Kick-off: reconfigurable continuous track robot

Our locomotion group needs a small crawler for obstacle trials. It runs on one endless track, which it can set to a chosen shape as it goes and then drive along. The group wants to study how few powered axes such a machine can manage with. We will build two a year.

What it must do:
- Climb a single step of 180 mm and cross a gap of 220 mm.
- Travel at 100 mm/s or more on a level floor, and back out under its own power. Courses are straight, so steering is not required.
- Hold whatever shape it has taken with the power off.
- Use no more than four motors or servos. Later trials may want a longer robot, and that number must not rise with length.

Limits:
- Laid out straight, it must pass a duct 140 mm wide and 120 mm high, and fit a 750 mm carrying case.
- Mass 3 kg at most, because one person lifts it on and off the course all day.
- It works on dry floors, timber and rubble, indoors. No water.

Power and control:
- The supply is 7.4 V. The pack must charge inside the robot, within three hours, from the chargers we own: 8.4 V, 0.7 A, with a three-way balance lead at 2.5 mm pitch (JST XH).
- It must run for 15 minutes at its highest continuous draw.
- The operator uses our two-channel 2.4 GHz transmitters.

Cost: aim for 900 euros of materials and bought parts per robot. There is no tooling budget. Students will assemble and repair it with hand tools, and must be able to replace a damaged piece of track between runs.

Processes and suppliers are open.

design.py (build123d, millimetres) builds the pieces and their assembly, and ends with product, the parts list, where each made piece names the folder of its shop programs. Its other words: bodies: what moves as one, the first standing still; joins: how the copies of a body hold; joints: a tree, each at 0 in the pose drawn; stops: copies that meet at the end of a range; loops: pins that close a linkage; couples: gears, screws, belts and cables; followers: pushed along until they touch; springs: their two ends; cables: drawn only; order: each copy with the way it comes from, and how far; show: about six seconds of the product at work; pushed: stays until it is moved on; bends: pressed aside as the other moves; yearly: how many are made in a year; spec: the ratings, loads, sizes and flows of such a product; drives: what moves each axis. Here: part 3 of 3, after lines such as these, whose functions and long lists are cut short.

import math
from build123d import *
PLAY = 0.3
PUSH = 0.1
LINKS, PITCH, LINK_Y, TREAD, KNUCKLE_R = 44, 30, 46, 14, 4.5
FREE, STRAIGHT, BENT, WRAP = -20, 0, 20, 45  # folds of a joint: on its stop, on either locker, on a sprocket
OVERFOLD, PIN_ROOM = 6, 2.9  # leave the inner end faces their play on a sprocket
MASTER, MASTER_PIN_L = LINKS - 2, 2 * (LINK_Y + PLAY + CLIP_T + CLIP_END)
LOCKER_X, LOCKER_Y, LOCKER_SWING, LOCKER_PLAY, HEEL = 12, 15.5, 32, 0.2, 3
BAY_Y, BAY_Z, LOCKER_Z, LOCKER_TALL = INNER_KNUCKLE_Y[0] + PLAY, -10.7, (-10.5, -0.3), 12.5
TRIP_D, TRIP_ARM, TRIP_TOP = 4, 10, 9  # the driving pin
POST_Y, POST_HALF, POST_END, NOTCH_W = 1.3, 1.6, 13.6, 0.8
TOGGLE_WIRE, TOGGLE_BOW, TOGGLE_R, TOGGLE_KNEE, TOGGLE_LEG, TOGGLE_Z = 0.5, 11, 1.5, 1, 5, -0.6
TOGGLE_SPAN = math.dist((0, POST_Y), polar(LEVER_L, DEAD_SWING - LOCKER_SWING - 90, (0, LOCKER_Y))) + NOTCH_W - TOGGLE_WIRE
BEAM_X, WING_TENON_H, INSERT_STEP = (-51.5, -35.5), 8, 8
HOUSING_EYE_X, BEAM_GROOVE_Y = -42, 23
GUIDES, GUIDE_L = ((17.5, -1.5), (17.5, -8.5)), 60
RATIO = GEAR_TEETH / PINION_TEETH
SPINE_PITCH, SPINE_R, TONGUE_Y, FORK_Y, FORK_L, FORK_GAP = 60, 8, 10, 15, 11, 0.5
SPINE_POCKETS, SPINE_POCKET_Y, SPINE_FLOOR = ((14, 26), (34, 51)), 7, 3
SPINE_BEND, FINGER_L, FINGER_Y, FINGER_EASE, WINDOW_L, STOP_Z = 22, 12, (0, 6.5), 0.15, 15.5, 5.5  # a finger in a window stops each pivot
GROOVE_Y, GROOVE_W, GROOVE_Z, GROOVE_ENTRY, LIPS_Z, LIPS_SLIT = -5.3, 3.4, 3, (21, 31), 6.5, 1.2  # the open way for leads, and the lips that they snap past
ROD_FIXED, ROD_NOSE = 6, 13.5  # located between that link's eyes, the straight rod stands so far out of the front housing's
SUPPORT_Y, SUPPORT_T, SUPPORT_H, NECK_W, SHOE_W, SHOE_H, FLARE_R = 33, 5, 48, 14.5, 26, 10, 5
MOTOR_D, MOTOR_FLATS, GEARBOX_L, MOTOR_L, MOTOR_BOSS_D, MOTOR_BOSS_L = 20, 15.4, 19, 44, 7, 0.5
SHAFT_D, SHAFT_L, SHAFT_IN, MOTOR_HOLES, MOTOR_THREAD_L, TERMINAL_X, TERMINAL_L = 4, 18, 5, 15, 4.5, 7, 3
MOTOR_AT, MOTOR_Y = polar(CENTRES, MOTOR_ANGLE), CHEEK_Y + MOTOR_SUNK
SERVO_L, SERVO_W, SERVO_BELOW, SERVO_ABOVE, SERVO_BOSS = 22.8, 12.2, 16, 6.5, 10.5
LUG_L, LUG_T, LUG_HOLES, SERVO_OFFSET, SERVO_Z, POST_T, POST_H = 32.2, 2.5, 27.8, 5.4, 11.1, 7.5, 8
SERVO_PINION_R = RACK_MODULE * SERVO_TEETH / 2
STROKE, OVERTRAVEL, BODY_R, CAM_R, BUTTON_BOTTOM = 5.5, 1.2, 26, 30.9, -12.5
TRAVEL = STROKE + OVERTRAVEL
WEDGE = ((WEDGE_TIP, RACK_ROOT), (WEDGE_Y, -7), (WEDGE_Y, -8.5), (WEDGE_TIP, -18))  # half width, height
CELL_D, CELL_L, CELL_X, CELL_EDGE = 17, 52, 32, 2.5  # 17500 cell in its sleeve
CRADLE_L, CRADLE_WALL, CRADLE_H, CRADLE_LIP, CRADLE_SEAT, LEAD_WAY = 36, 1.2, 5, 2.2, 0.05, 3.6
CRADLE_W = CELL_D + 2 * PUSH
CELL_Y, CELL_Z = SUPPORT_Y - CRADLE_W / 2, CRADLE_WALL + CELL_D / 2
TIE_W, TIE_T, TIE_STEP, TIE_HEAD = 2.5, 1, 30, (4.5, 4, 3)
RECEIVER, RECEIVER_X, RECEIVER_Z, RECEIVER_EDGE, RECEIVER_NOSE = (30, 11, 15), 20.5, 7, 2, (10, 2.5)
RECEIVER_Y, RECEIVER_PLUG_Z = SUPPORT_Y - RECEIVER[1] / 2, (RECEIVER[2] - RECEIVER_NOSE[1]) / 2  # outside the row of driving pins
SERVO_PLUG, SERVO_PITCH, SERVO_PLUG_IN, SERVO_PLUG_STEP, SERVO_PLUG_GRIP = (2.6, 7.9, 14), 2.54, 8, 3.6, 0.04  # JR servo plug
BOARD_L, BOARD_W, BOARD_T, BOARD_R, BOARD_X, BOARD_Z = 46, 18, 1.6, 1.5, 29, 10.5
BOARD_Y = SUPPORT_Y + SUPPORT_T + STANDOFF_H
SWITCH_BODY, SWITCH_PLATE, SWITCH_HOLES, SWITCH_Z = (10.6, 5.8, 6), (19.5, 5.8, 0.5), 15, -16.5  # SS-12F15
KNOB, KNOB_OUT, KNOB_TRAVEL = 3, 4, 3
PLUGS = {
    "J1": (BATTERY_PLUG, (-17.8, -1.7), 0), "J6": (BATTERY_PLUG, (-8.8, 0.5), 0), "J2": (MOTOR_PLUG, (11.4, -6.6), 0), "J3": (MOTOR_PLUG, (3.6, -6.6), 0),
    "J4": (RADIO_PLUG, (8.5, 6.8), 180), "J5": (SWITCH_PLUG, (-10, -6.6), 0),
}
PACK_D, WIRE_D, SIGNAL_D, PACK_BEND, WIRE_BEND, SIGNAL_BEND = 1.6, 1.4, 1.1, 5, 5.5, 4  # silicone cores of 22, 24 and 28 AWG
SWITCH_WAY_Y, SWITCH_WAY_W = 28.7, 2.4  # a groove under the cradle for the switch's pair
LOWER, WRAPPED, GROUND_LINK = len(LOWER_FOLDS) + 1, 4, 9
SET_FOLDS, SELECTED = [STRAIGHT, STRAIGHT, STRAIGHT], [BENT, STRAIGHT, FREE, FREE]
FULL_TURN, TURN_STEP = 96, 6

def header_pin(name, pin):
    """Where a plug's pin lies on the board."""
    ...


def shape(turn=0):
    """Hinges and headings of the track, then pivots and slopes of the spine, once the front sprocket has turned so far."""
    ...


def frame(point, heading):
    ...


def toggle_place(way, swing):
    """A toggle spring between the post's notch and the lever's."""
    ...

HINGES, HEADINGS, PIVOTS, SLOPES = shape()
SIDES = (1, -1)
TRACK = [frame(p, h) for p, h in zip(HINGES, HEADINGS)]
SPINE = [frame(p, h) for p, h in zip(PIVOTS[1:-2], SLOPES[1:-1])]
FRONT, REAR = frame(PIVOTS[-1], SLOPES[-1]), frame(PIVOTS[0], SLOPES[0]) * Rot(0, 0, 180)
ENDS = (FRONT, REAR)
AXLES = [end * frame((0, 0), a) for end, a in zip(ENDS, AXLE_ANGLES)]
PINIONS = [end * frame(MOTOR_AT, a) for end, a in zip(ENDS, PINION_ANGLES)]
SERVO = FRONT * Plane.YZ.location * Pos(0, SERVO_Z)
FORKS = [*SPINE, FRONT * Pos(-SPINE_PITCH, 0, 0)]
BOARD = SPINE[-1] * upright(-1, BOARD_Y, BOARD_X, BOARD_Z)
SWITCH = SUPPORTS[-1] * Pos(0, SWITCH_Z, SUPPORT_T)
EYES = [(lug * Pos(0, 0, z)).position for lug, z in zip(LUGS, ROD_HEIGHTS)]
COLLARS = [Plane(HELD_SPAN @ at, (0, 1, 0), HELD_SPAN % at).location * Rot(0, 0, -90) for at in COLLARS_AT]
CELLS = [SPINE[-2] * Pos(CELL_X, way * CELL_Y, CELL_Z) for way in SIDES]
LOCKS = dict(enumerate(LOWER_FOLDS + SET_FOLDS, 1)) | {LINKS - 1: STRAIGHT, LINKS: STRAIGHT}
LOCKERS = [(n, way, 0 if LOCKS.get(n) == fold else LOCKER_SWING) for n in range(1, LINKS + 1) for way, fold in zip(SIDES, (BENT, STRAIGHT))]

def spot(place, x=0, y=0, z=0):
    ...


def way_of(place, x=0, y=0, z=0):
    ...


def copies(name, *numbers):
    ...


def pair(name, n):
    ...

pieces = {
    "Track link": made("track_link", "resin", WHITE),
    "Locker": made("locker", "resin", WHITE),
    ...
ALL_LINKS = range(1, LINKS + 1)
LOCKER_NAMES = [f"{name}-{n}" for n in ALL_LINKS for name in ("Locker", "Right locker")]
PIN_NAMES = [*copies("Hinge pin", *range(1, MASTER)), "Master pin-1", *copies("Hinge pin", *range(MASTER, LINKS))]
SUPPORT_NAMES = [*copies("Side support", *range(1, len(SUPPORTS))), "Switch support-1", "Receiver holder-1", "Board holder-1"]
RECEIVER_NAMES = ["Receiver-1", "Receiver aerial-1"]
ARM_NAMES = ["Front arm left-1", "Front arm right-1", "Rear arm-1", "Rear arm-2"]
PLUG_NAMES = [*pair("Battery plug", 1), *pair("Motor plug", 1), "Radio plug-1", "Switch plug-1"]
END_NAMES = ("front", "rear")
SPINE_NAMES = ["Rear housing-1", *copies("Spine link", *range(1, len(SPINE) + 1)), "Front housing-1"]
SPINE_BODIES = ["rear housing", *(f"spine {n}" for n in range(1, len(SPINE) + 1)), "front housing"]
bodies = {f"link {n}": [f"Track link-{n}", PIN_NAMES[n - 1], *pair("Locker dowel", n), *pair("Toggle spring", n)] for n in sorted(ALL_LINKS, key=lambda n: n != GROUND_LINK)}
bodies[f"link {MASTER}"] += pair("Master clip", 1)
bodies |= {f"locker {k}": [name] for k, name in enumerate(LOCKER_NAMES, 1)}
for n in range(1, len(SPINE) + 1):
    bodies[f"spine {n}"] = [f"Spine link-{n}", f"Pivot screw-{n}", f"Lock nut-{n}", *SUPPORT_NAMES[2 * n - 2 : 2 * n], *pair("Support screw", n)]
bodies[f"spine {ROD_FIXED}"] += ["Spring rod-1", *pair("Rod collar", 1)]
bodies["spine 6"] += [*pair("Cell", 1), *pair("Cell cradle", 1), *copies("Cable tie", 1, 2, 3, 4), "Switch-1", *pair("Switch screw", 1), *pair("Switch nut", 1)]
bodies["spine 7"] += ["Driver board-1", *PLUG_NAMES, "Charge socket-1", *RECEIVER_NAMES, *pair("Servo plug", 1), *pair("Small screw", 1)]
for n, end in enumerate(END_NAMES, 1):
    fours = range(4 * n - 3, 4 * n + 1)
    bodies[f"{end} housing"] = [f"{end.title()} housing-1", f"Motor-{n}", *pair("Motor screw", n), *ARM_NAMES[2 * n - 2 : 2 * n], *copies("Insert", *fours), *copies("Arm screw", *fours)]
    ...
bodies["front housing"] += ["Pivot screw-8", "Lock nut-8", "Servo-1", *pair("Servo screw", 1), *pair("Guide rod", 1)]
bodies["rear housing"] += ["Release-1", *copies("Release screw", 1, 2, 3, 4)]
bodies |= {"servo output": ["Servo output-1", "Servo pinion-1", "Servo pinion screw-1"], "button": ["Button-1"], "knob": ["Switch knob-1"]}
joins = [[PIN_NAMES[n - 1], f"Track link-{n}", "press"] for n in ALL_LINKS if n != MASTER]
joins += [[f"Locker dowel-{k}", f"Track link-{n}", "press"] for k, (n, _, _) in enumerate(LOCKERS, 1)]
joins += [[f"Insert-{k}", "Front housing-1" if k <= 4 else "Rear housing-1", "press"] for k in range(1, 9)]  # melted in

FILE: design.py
joins += [[f"Bearing outer-{k}", seat, "press"] for k, seat in enumerate([*ARM_NAMES, *["Front housing-1"] * 2, *["Rear housing-1"] * 2], 1)]
joins += [[ring, f"Axle-{n}", "press"] for n in (1, 2) for ring in pair("Bearing inner", n) + pair("Bearing inner", n + len(ENDS))]  # only a light push fit, so that an arm pulls off by hand
joins += [[f"Sprocket dowel-{k}", carrier, "press"] for k, carrier in enumerate(("Gear hub-1", "Hub-1", "Gear hub-2", "Hub-2"), 1)]
joins += [[rod, "Front housing-1", "press"] for rod in pair("Guide rod", 1)]
joins += [[plug, "Driver board-1", "solder"] for plug in PLUG_NAMES]  # only the header is soldered, and the plug pulls out
joins += [["Charge socket-1", "Driver board-1", "solder"], [*RECEIVER_NAMES, "solder"]]
joins += [[plug, "Receiver-1", "press"] for plug in pair("Servo plug", 1)]  # its contacts grip the pins
joins += [[collar, "Spring rod-1", "glue"] for collar in pair("Rod collar", 1)]
joins += [["Receiver-1", "Receiver holder-1", "glue"], *([f"Cell-{k}", f"Cell cradle-{k}", "glue"] for k in (1, 2))]  # double-sided tape
joins += [[tie, f"Cell cradle-{k}", "tie"] for k in (1, 2) for tie in pair("Cable tie", k)]

INWARD = [0, -1, 0]
CLOSING, FRONT_LINK = 31, LOWER + WRAPPED


def folds_of(headings):
    return {n: (headings[n % LINKS] - headings[n - 1] + 180) % 360 - 180 for n in ALL_LINKS}


FOLDS = folds_of(HEADINGS)


def hinge(name, on, moves, at, axis, **more):
    return {"name": name, "type": "hinge", "on": on, "moves": moves, "at": at, "axis": axis, **more}


def track_joint(n, way):
    """A locked joint opens only until its locker's nose meets the anvil."""
    on, moves = (f"link {n}", f"link {n % LINKS + 1}")[::way]
    return hinge(f"track {n}", on, moves, spot(TRACK[n - 1], PITCH), [0, -way, 0], range=[LOCKS.get(n, FREE) - FOLDS[n], WRAP + OVERFOLD - FOLDS[n]], limp=True)


joints = [track_joint(n, 1) for n in range(GROUND_LINK, CLOSING)]
joints += [track_joint(n, -1) for n in (*range(GROUND_LINK - 1, 0, -1), *range(LINKS, CLOSING, -1))]
stops, springs = [], [{"copy": "Spring rod-1", "from": ["rear housing", list(EYES[0])], "to": ["front housing", list(EYES[-1])]}]
for k, (name, (n, way, swing)) in enumerate(zip(LOCKER_NAMES, LOCKERS), 1):
    place = TRACK[n - 1]
    legs = [spot(place * toggle_place(way, swing), 0, leg * way * TOGGLE_SPAN / 2, -TOGGLE_LEG) for leg in (-1, 1)]
    joints += [hinge(f"locker {k}", f"link {n}", f"locker {k}", spot(place, LOCKER_X, way * LOCKER_Y, sum(LOCKER_Z) / 2), way_of(place, z=way), range=[swing - LOCKER_SWING, swing])]
    springs += [{"copy": f"Toggle spring-{k}", "from": [f"link {n}", legs[0]], "to": [f"locker {k}", legs[1]]}]
    if not swing:
        stops += [{"joint": f"track {n}", "at": LOCKS[n] - FOLDS[n], "between": [name, f"Track link-{n % LINKS + 1}"]}]
# The sprockets drive the track by its chain forms, link after link
joints += [hinge("front wrap", f"link {FRONT_LINK}", "front housing", spot(FRONT), INWARD, range=[-20, 160], limp=True)]
for k in range(len(FORKS))[::-1]:
    bend = [SLOPES[k + 1] - SLOPES[k] + way * SPINE_BEND for way in (-1, 1)]
    joints += [hinge(f"spine {k + 1}", SPINE_BODIES[k + 1], SPINE_BODIES[k], spot(FORKS[k]), INWARD, range=bend, limp=True)]
    stops += [{"joint": f"spine {k + 1}", "at": end, "between": SPINE_NAMES[k : k + 2]} for end in bend]
for end, place, rotor in zip(END_NAMES, ENDS, PINIONS):
    joints += [hinge(f"{end} drive", f"{end} housing", f"{end} axle", spot(place), [0, 1, 0]), hinge(f"{end} motor", f"{end} housing", f"{end} rotor", spot(rotor), [0, 1, 0])]
SERVO_THROW, SERVO_RANGE = math.degrees(STROKE / SERVO_PINION_R), math.degrees(TRAVEL / SERVO_PINION_R)

joints += [
    hinge("servo", "front housing", "servo output", spot(SERVO, SERVO_OFFSET), way_of(FRONT, 1), range=[-SERVO_RANGE, SERVO_RANGE]),
    {"name": "selector", "type": "slide", "on": "front housing", "moves": "button", "at": spot(FRONT, GUIDES[0][0], 0, GUIDES[0][1]), "axis": [0, 1, 0], "range": [-TRAVEL, TRAVEL]},
    {"name": "switch", "type": "slide", "on": "spine 6", "moves": "knob", "at": spot(SWITCH), "axis": way_of(SWITCH, 1), "range": [-KNOB_TRAVEL, 0], "holds_by": ["Switch knob-1", "Switch-1"]},
]


def put(names, place=None, x=0, y=0, z=0, travel=30):
    step = {"put": [names] if isinstance(names, str) else list(names)}
    return step if place is None else step | {"from": way_of(place, x, y, z), "travel": travel}


WORLD = Location()


def link_group(n):
    place = TRACK[n - 1]
    # Each spring is hooked into the post; its other leg snaps into the lever's notch as the locker goes in
    steps = [put(f"Track link-{n}"), *({"put": [name], "path": [way_of(place, y=way * NOTCH_W), way_of(place, PITCH)]} for name, way in zip(pair("Toggle spring", n), SIDES))]
    steps += [put(LOCKER_NAMES[2 * n - 2 : 2 * n], place, x=1), put(pair("Locker dowel", n), place, z=1, travel=20)]
    return {"group": f"link {n}", "steps": steps}


def pin_step(n):
    return put(PIN_NAMES[n - 1], WORLD, y=1, travel=2 * LINK_Y + 10)


def end_group(n):
    end, place, turned = END_NAMES[n - 1], ENDS[n - 1], AXLES[n - 1]
    steps = [put(f"{end.title()} housing-1")]
    steps += [put(pair("Insert", 2 * n - k), place, y=way) for k, way in zip((1, 0), SIDES)]
    steps += [put([f"Motor-{n}", f"Motor shaft-{n}"], place, y=-1, travel=90), put(pair("Motor screw", n), place, y=1), put(f"Pinion-{n}", place, y=1), put(f"Pinion set screw-{n}", PINIONS[n - 1], x=1)]
    if end == "front":
        steps += [put(["Servo-1", "Servo output-1"], place, z=1), put(pair("Servo screw", 1), place, x=1, travel=12), put("Servo pinion-1", place, x=1), put("Servo pinion screw-1", place, x=1)]
        steps += [put("Button-1", place, z=-1, travel=40), put(pair("Guide rod", 1), place, y=1, travel=70)]
    else:
        steps += [put("Release-1", place, x=1), *(put(pair("Release screw", k), place, y=way) for k, way in enumerate(SIDES, 1))]
    steps += [put(f"Axle-{n}", place, y=1, travel=130)]
    for k, way, carriers, screw in zip((2 * n - 1, 2 * n), SIDES, (("Gear", "Gear hub"), ("Hub",)), ("Gear screw", "Sprocket screw")):
        steps += [put([f"Bearing {ring}-{k + len(ARM_NAMES)}" for ring in ("outer", "inner")], place, y=way, travel=40)]
        steps += [*(put(f"{carrier}-{n}", place, y=way) for carrier in carriers), put(f"Hub set screw-{k}", turned, x=1)]
        steps += [put(names, place, y=way) for names in (f"Sprocket dowel-{k}", f"Sprocket-{k}", copies(screw, *range(4 * n - 3, 4 * n + 1)))]
    return {"group": end, "steps": steps}


def cell_group(k):
    steps = [put(f"Cell cradle-{k}"), put(f"Cell-{k}", CELLS[k - 1], z=1), {"put": pair("Cable tie", k), "in_place": "tied"}]
    return {"group": f"cell {k}", "steps": steps}


def spine_group(n):
    place, steps = SPINE[n - 1], [put(f"Spine link-{n}")]
    if n == len(SPINE) - 1:
        steps += [put(f"@cell {k}", place, y=way, travel=40) for k, way in enumerate(SIDES, 1)]
    for k, way in zip((2 * n - 1, 2 * n), SIDES if n < len(SPINE) else SIDES[:1]):
        steps += [put(SUPPORT_NAMES[k - 1], place, y=way), put(f"Support screw-{k}", place, y=way)]
    if n == len(SPINE) - 1:
        steps += [put(["Switch-1", "Switch knob-1"], place, y=-1), put(pair("Switch nut", 1), place, y=1, travel=10), put(pair("Switch screw", 1), place, y=-1)]
    if n == len(SPINE):
        steps += [put(RECEIVER_NAMES, place, z=1), put(pair("Servo plug", 1), place, x=1, travel=12)]
    return {"group": f"spine {n}", "steps": steps}


def body_group():
    steps = [put("@rear")]
    for n, (name, place) in enumerate(zip([*SPINE_BODIES[1:-1], "front"], FORKS), 1):
        steps += [put(f"@{name}", place, x=1, travel=40), put(f"Lock nut-{n}", place, y=1, travel=10 if n == len(FORKS) else 30), put(f"Pivot screw-{n}", place, y=-1, travel=60)]
    steps += [put(names, SPINE[-1], y=-1) for names in ("Board holder-1", f"Support screw-{len(SUPPORT_NAMES)}", "@board", pair("Small screw", 1))]
    return {"group": "body", "steps": [*steps, {"put": ["Spring rod-1"], "in_place": "threaded"}, put(pair("Rod collar", 1), COLLARS[0], x=-1)]}


order = [{"group": "board", "steps": [put("Driver board-1"), put(PLUG_NAMES, BOARD, z=-1), put("Charge socket-1", BOARD, z=1)]}]
order += [*map(link_group, ALL_LINKS), end_group(1), end_group(2), cell_group(1), cell_group(2), *map(spine_group, range(1, len(SPINE) + 1)), body_group()]
# The lower run is pinned together on the bench, and the spine is laid on it
order += [put(f"@link {LINKS}")]
for n in range(1, LOWER + 2):
    order += [put(f"@link {n}", TRACK[n - 1], x=1), pin_step(n - 1 or LINKS)]
order += [put("@body", frame((0, 0), (HEADINGS[LOWER] + HEADINGS[-1] - 360) / 2), z=1, travel=200)]
# Links drop into the front sprocket's teeth, then slide onto each other's knuckles along the top
for n in range(LOWER + 2, FRONT_LINK + 1):
    order += [put(f"@link {n}", TRACK[n - 1], z=-1, travel=40), pin_step(n - 1)]
for n in range(FRONT_LINK + 1, LINKS - WRAPPED + 1):
    order += [{"put": [f"@link {n}"], "path": [way_of(TRACK[n - 1], 12, 0, -3), way_of(TRACK[n - 1], z=-40)]}, pin_step(n - 1)]
# The last link drops in between two others on the rear sprocket, and the master pin closes the track
order += [put(f"@link {MASTER - 1}", TRACK[MASTER - 2], 0.3, 0, -1, 40), pin_step(MASTER - 2), put(f"@link {MASTER + 1}", TRACK[MASTER], z=-1, travel=40), pin_step(MASTER + 1)]
order += [put(f"@link {MASTER}", TRACK[MASTER - 1], z=-1, travel=40), pin_step(MASTER - 1), pin_step(MASTER), put(pair("Master clip", 1), TRACK[MASTER - 1], z=-1)]
for k, (arm, place, way) in enumerate(zip(ARM_NAMES, (FRONT, FRONT, REAR, REAR), SIDES * 2), 1):
    order += [{"group": f"arm {k}", "steps": [put(arm), put([f"Bearing outer-{k}", f"Bearing inner-{k}"], place, y=-way, travel=15)]}, put(f"@arm {k}", place, y=way), put(pair("Arm screw", k), place, y=way)]


def joint_values(turn):
    """Every joint that has moved once the front sprocket has turned so far, and the fold that the button must select next."""
    hinges, headings, pivots, slopes = shape(turn)
    values = {f"track {n}": fold - FOLDS[n] for n, fold in folds_of(headings).items() if n != CLOSING and not WRAPPED <= n < LOWER}
    values |= {f"spine {k + 1}": slopes[k] - slopes[k + 1] - SLOPES[k] + SLOPES[k + 1] for k in range(len(FORKS))}
    values["front wrap"] = values["front drive"] = slopes[-1] - headings[FRONT_LINK - 1] - SLOPES[-1] + HEADINGS[FRONT_LINK - 1]
    values["rear drive"] = slopes[0] - headings[-1] - SLOPES[0] + HEADINGS[-1]

    front = frame(pivots[-1], slopes[-1]).inverse()
    for n, fold in enumerate([FREE, *SELECTED], LOWER + len(SET_FOLDS) - 1):
        if spot(front * frame(hinges[n - 1], headings[n - 1]), LOCKER_X + TRIP_ARM, 0, TRIP_TOP)[2] > WEDGE[-1][1] + TRIP_D / 2:
            return values, fold


show, chosen = [], FREE
for turn in range(0, FULL_TURN + 1, TURN_STEP):
    values, wanted = joint_values(turn)
    if turn:
        show.append({"move": values, "seconds": 0.3, "steady": True})
    if wanted != chosen:
        chosen = wanted
        show.append({"move": {"servo": SERVO_THROW * {BENT: 1, STRAIGHT: -1, FREE: 0}[chosen]}, "seconds": 0.5})
show.append({"move": {"servo": 0}, "seconds": 0.3})

# ---------------------------------------------------------------- leads
# Each is made up with its plug on the bench. They cross the rows of driving pins only within the spine's height or just over it, where no pin reaches.

BODY_PLACES = dict(zip(SPINE_BODIES, (REAR, *SPINE, FRONT)))
RED, DARK, BROWN, ORANGE = "#b3201c rubber", "black rubber", "#5a3420 rubber", "#e2701f rubber"
AHEAD, BACK, LEFT, RIGHT, FALLING = (1, 0, 0), (-1, 0, 0), (0, 1, 0), (0, -1, 0), (0, 0, -1)
UNDER_ROD, RADIO_CROSSING, SERVO_BIGHT, PACK_BIGHT, MOTOR_BIGHT, SWITCH_BIGHT = 7.5, 41, 9, (1, 20, -6), (58, 1), (2, -2.5)
IN_GROOVE, OVER_LINK, CORE_STEP = GROOVE_Z + WIRE_D / 2 + PUSH, SPINE_R + 1, WIRE_D + PUSH
TAG_Y, PLUG_END = MOTOR_Y - MOTOR_L - TERMINAL_L + PLAY, RECEIVER_X + RECEIVER[0] / 2 - SERVO_PLUG_IN + SERVO_PLUG[2]


def stop(body, x, y, z, way):
    return [body, spot(BODY_PLACES[body], x, y, z), list(Vector(way_of(BODY_PLACES[body], *way)).normalized())]


def lead(finish, d, plug, pin, *stops):
    """A core from a plug of the board."""
    return {"d": d, "finish": finish, "through": [stop("spine 7", *pin_at(plug, pin), LEFT), *stops]}


def pin_at(plug, pin):
    u, v = header_pin(plug, pin)
    return BOARD_X + u, PLUGS[plug][0][-1] - BOARD_Y, BOARD_Z + v


def to_cell(way, tag, x, y, z):
    """Down from x, y, z on the seventh link, through the bight under the pivot, back along the cradle under both ties, and round into the cell's rear end."""
    step, end = tag * (PACK_D + PUSH) / 2, CELL_X - CELL_L / 2
    low, tab = Vector(end, way * (SUPPORT_Y - CRADLE_W + LEAD_WAY / 2 - step), CRADLE_WALL + PACK_D / 2), Vector(end, way * (CELL_Y - step), CELL_Z)
    turn = (low + tab) / 2 - Vector((tab - low).length / 2, 0, 0)
    bight = stop("spine 7", PACK_BIGHT[0], way * (PACK_BIGHT[1] - step), PACK_BIGHT[2], BACK)
    along = [stop("spine 6", at, low.Y, low.Z, BACK) for at in ((SPINE_PITCH + CRADLE_L) / 2, end)]
    return [stop("spine 7", x, y, z, FALLING), bight, *along, stop("spine 6", *turn, tab - low), stop("spine 6", *tab, AHEAD)]


def to_motor(body, tag):
    return stop(body, MOTOR_AT[0] + tag * TERMINAL_X, TAG_Y, MOTOR_AT[1] + 1, FALLING)


def along_spine(y):
    """Back through the grooves, with a bight of slack in each link's pocket."""
    x0, x1 = SPINE_POCKETS[1]
    way = ((SPINE_PITCH, IN_GROOVE), (x1 + 1, IN_GROOVE), ((x0 + x1) / 2, 1), (x0 - 1, IN_GROOVE), (FORK_L - 2, IN_GROOVE))
    return [stop(f"spine {n}", x, y, z, BACK) for n in range(len(SPINE), 0, -1) for x, z in way if n < len(SPINE) or x < FORK_L]


cables = []
for pin, tag, finish in ((1, -1, RED), (2, 1, DARK)):
    # The right cell's pair drops into its bight at once; the left cell's first crosses the link, dipping into its pocket under the rod
    x, y, z = pin_at("J1", pin)
    cables += [lead(finish, PACK_D, "J1", pin, *to_cell(-1, tag, x, y + PACK_BEND, z - PACK_BEND))]
    x = pin_at("J6", pin)[0]
    way = [stop("spine 7", x, y, at, LEFT) for y, at in ((-TONGUE_Y, OVER_LINK + PUSH), (0, UNDER_ROD), (TONGUE_Y, OVER_LINK + PUSH))]
    cables += [lead(finish, PACK_D, "J6", pin, *way, *to_cell(1, tag, x - PACK_BEND, TONGUE_Y + WIRE_BEND + (2 - (tag > 0)) * PACK_D, OVER_LINK - PACK_BEND - PACK_D))]
    # The front motor's pair hangs in a bight at the pivot, and runs through the beam's right groove
    (x, y, z), row, turn = pin_at("J2", pin), -BEAM_GROOVE_Y - tag * CORE_STEP / 2, max(MOTOR_AT[0] + tag * TERMINAL_X - 2 * WIRE_BEND, BEAM_X[1])
    way = [stop("spine 7", x + WIRE_BEND, y + WIRE_BEND + (tag < 0) * CORE_STEP, z, AHEAD), stop("spine 7", MOTOR_BIGHT[0], row - WIRE_D, MOTOR_BIGHT[1], AHEAD)]
    cables += [lead(finish, WIRE_D, "J2", pin, *way, *(stop("front housing", x, row, IN_GROOVE, AHEAD) for x in (BEAM_X[0], turn)), to_motor("front housing", tag))]
    # The rear motor's pair twists once beside its plug, and runs along the spine and over the motor. Red goes to the plus tag, as at the front: the board alone reverses this motor
    x, z, row = sum(GROOVE_ENTRY) / 2 - tag * CORE_STEP / 2, pin_at("J3", pin)[2] + (tag < 0) * 3 * WIRE_D, GROOVE_Y - tag * CORE_STEP / 2
    way = [stop("spine 7", x, row - WIRE_BEND, z, LEFT), stop("spine 7", x - WIRE_BEND, row, IN_GROOVE, BACK), *along_spine(row)]
    turn = MOTOR_AT[0] + tag * TERMINAL_X
    over = ((-SPINE_PITCH, -row, AHEAD), (turn - WIRE_BEND, -row, AHEAD), (turn, -row - WIRE_BEND, RIGHT), (turn, TAG_Y + 2 * WIRE_BEND, RIGHT))
    cables += [lead(finish, WIRE_D, "J3", pin, *way, *(stop("rear housing", x, y, IN_GROOVE, heading) for x, y, heading in over), to_motor("rear housing", tag))]
    # The switch's pair crosses the pivot close to its axis, high over the lower run. The right cell's front tie holds it in the cradle's groove, and it drops to the tags behind the support's shoe
    (x, y, z), row = pin_at("J5", pin), tag * (SIGNAL_D + PUSH) / 2 - SWITCH_WAY_Y
    held, level = (SPINE_PITCH + TIE_STEP - TIE_W) / 2, SIGNAL_D / 2 - CRADLE_WALL
    tag_x, tag_y = SPINE_PITCH / 2 + (tag < 0) * KNOB_TRAVEL, SWITCH_BODY[2] + TERMINAL_L - PLAY - SUPPORT_Y - SUPPORT_T
    way = [stop("spine 7", x - SIGNAL_BEND, row, (z + SWITCH_BIGHT[1]) / 2, (-2, 0, -1)), stop("spine 7", SWITCH_BIGHT[0], row, SWITCH_BIGHT[1], BACK)]
    way += [stop("spine 6", at, row, level, BACK) for at in ((SPINE_PITCH + CRADLE_L) / 2, held)]
    way += [stop("spine 6", held - SIGNAL_BEND, row, at, FALLING) for at in (level - SIGNAL_BEND, SWITCH_Z + WIRE_BEND)]
    way += [stop("spine 6", held - SIGNAL_BEND - WIRE_BEND, row, SWITCH_Z, BACK), stop("spine 6", tag_x, tag_y, SWITCH_Z, BACK if tag < 0 else (-2, -1, 0))]
    cables += [lead(finish, SIGNAL_D, "J5", pin, *way)]
# Three cores from the board to the receiver, and the servo's three from the receiver, with a bight at the pivot, through the beam's left groove
for pin, finish in enumerate((BROWN, RED, ORANGE), 1):
    row, z, inner = (pin - 2) * (SIGNAL_D + PUSH / 2), RECEIVER_Z + RECEIVER_PLUG_Z + (2 - pin) * SERVO_PITCH, RECEIVER_Y - SERVO_PLUG_STEP / 2
    across, outlet = PLUG_END + SIGNAL_BEND, SIGNAL_BEND - SERVO_BELOW
    way = [(RADIO_CROSSING - row, y, at, LEFT) for y, at in ((-TONGUE_Y, OVER_LINK), (0, UNDER_ROD), (TONGUE_Y, OVER_LINK))]
    way += ((across, inner - SIGNAL_BEND, z, LEFT), (PLUG_END, inner, z, BACK))
    cables += [lead(finish, SIGNAL_D, "J4", pin, *(stop("spine 7", *place) for place in way))]
    way = [(x, BEAM_GROOVE_Y, (GROOVE_Z + LIPS_Z) / 2 - row, AHEAD) for x in BEAM_X]
    way += [(outlet - SIGNAL_BEND, SERVO_L / 2 + SIGNAL_BEND, SERVO_Z - row, AHEAD), (outlet, SERVO_L / 2, SERVO_Z - row, RIGHT)]
    bight = [(PLUG_END, inner + SERVO_PLUG_STEP, z, AHEAD), (SPINE_PITCH, BEAM_GROOVE_Y, z - SERVO_BIGHT, AHEAD)]
    cables += [{"d": SIGNAL_D, "finish": finish, "through": [*(stop("spine 7", *place) for place in bight), *(stop("front housing", *place) for place in way)]}]

product = {
    "name": "Reconfigurable continuous track robot",
    "yearly": 2,
    "pieces": pieces,
    "bodies": bodies,
    "joins": joins,
    "joints": joints,
    "stops": stops,
    "loops": [{"between": [f"link {CLOSING}", f"link {CLOSING + 1}"], "at": spot(TRACK[CLOSING]), "axis": INWARD}],
    "couples": [
        *({"follows": f"{end} motor", "drive": f"{end} drive", "ratio": -RATIO, "between": [f"Pinion-{n}", f"Gear-{n}"]} for n, end in enumerate(END_NAMES, 1)),
        {"follows": "selector", "drive": "servo", "ratio": TRAVEL / SERVO_RANGE, "between": ["Button-1", "Servo pinion-1"]},
    ],
    "drives": [
        *({"joint": f"{end} drive", "by": [f"Motor-{n}", f"Motor shaft-{n}"], "rated": 0.55, "peak": 0.9, "speed": 180} for n, end in enumerate(END_NAMES, 1)),
        {"joint": "servo", "by": ["Servo-1", "Servo output-1"], "rated": 0.06, "peak": 0.2, "speed": 600},
    ],
    # The button sets every locker and the release parks it, only while its joint lies on a sprocket; each names the one that moves it next
    "followers": [{"joint": f"locker {k}", "between": [name, "Button-1" if swing else "Release-1"], "pushed": True} for k, (name, (_, _, swing)) in enumerate(zip(LOCKER_NAMES, LOCKERS), 1)],
    "springs": springs,
    "bends": [["Spring rod-1", name] for name in SPINE_NAMES if name != f"Spine link-{ROD_FIXED}"],
    # Pack rail: two cells, each on its own 10 A plug (J1, J6), in series on the board: 7.4 V 10 A, by a 7 A fuse and a MOSFET; 3.4 A at most are drawn
    # Charging: switched off, a 2-cell balance charger (8.4 V, 0.7 A) plugs into J7 from the side: minus, the cells' middle, plus. Each cell's own board cuts off by current, voltage and its thermistor
    # Motor rails: 7.4 V, pulsed to 6 V; one MOSFET bridge drives both motors, which the track keeps in step, and a shunt holds them to 1.35 A each. J2 feeds the front motor, J3 the rear one, 2 A plugs
    # Radio rail: 5 V 2 A from the AP63205 step-down converter, 0.8 A drawn; J4 feeds the receiver and brings back its drive channel, and the receiver feeds and steers the servo
    # Stop: the switch, on J5, carries only the MOSFET's gate current and cuts everything; the ATtiny412 brakes the motors on a stall, a lost radio or a low pack
    "cables": cables,
    "order": order,
    "show": show,
    "spec": {"grams": 2600, "size": [None, 120, None], "volts": 7.4, "loads": [{"joint": f"track {GROUND_LINK + 2}", "newton_metres": 2.1}]},
}
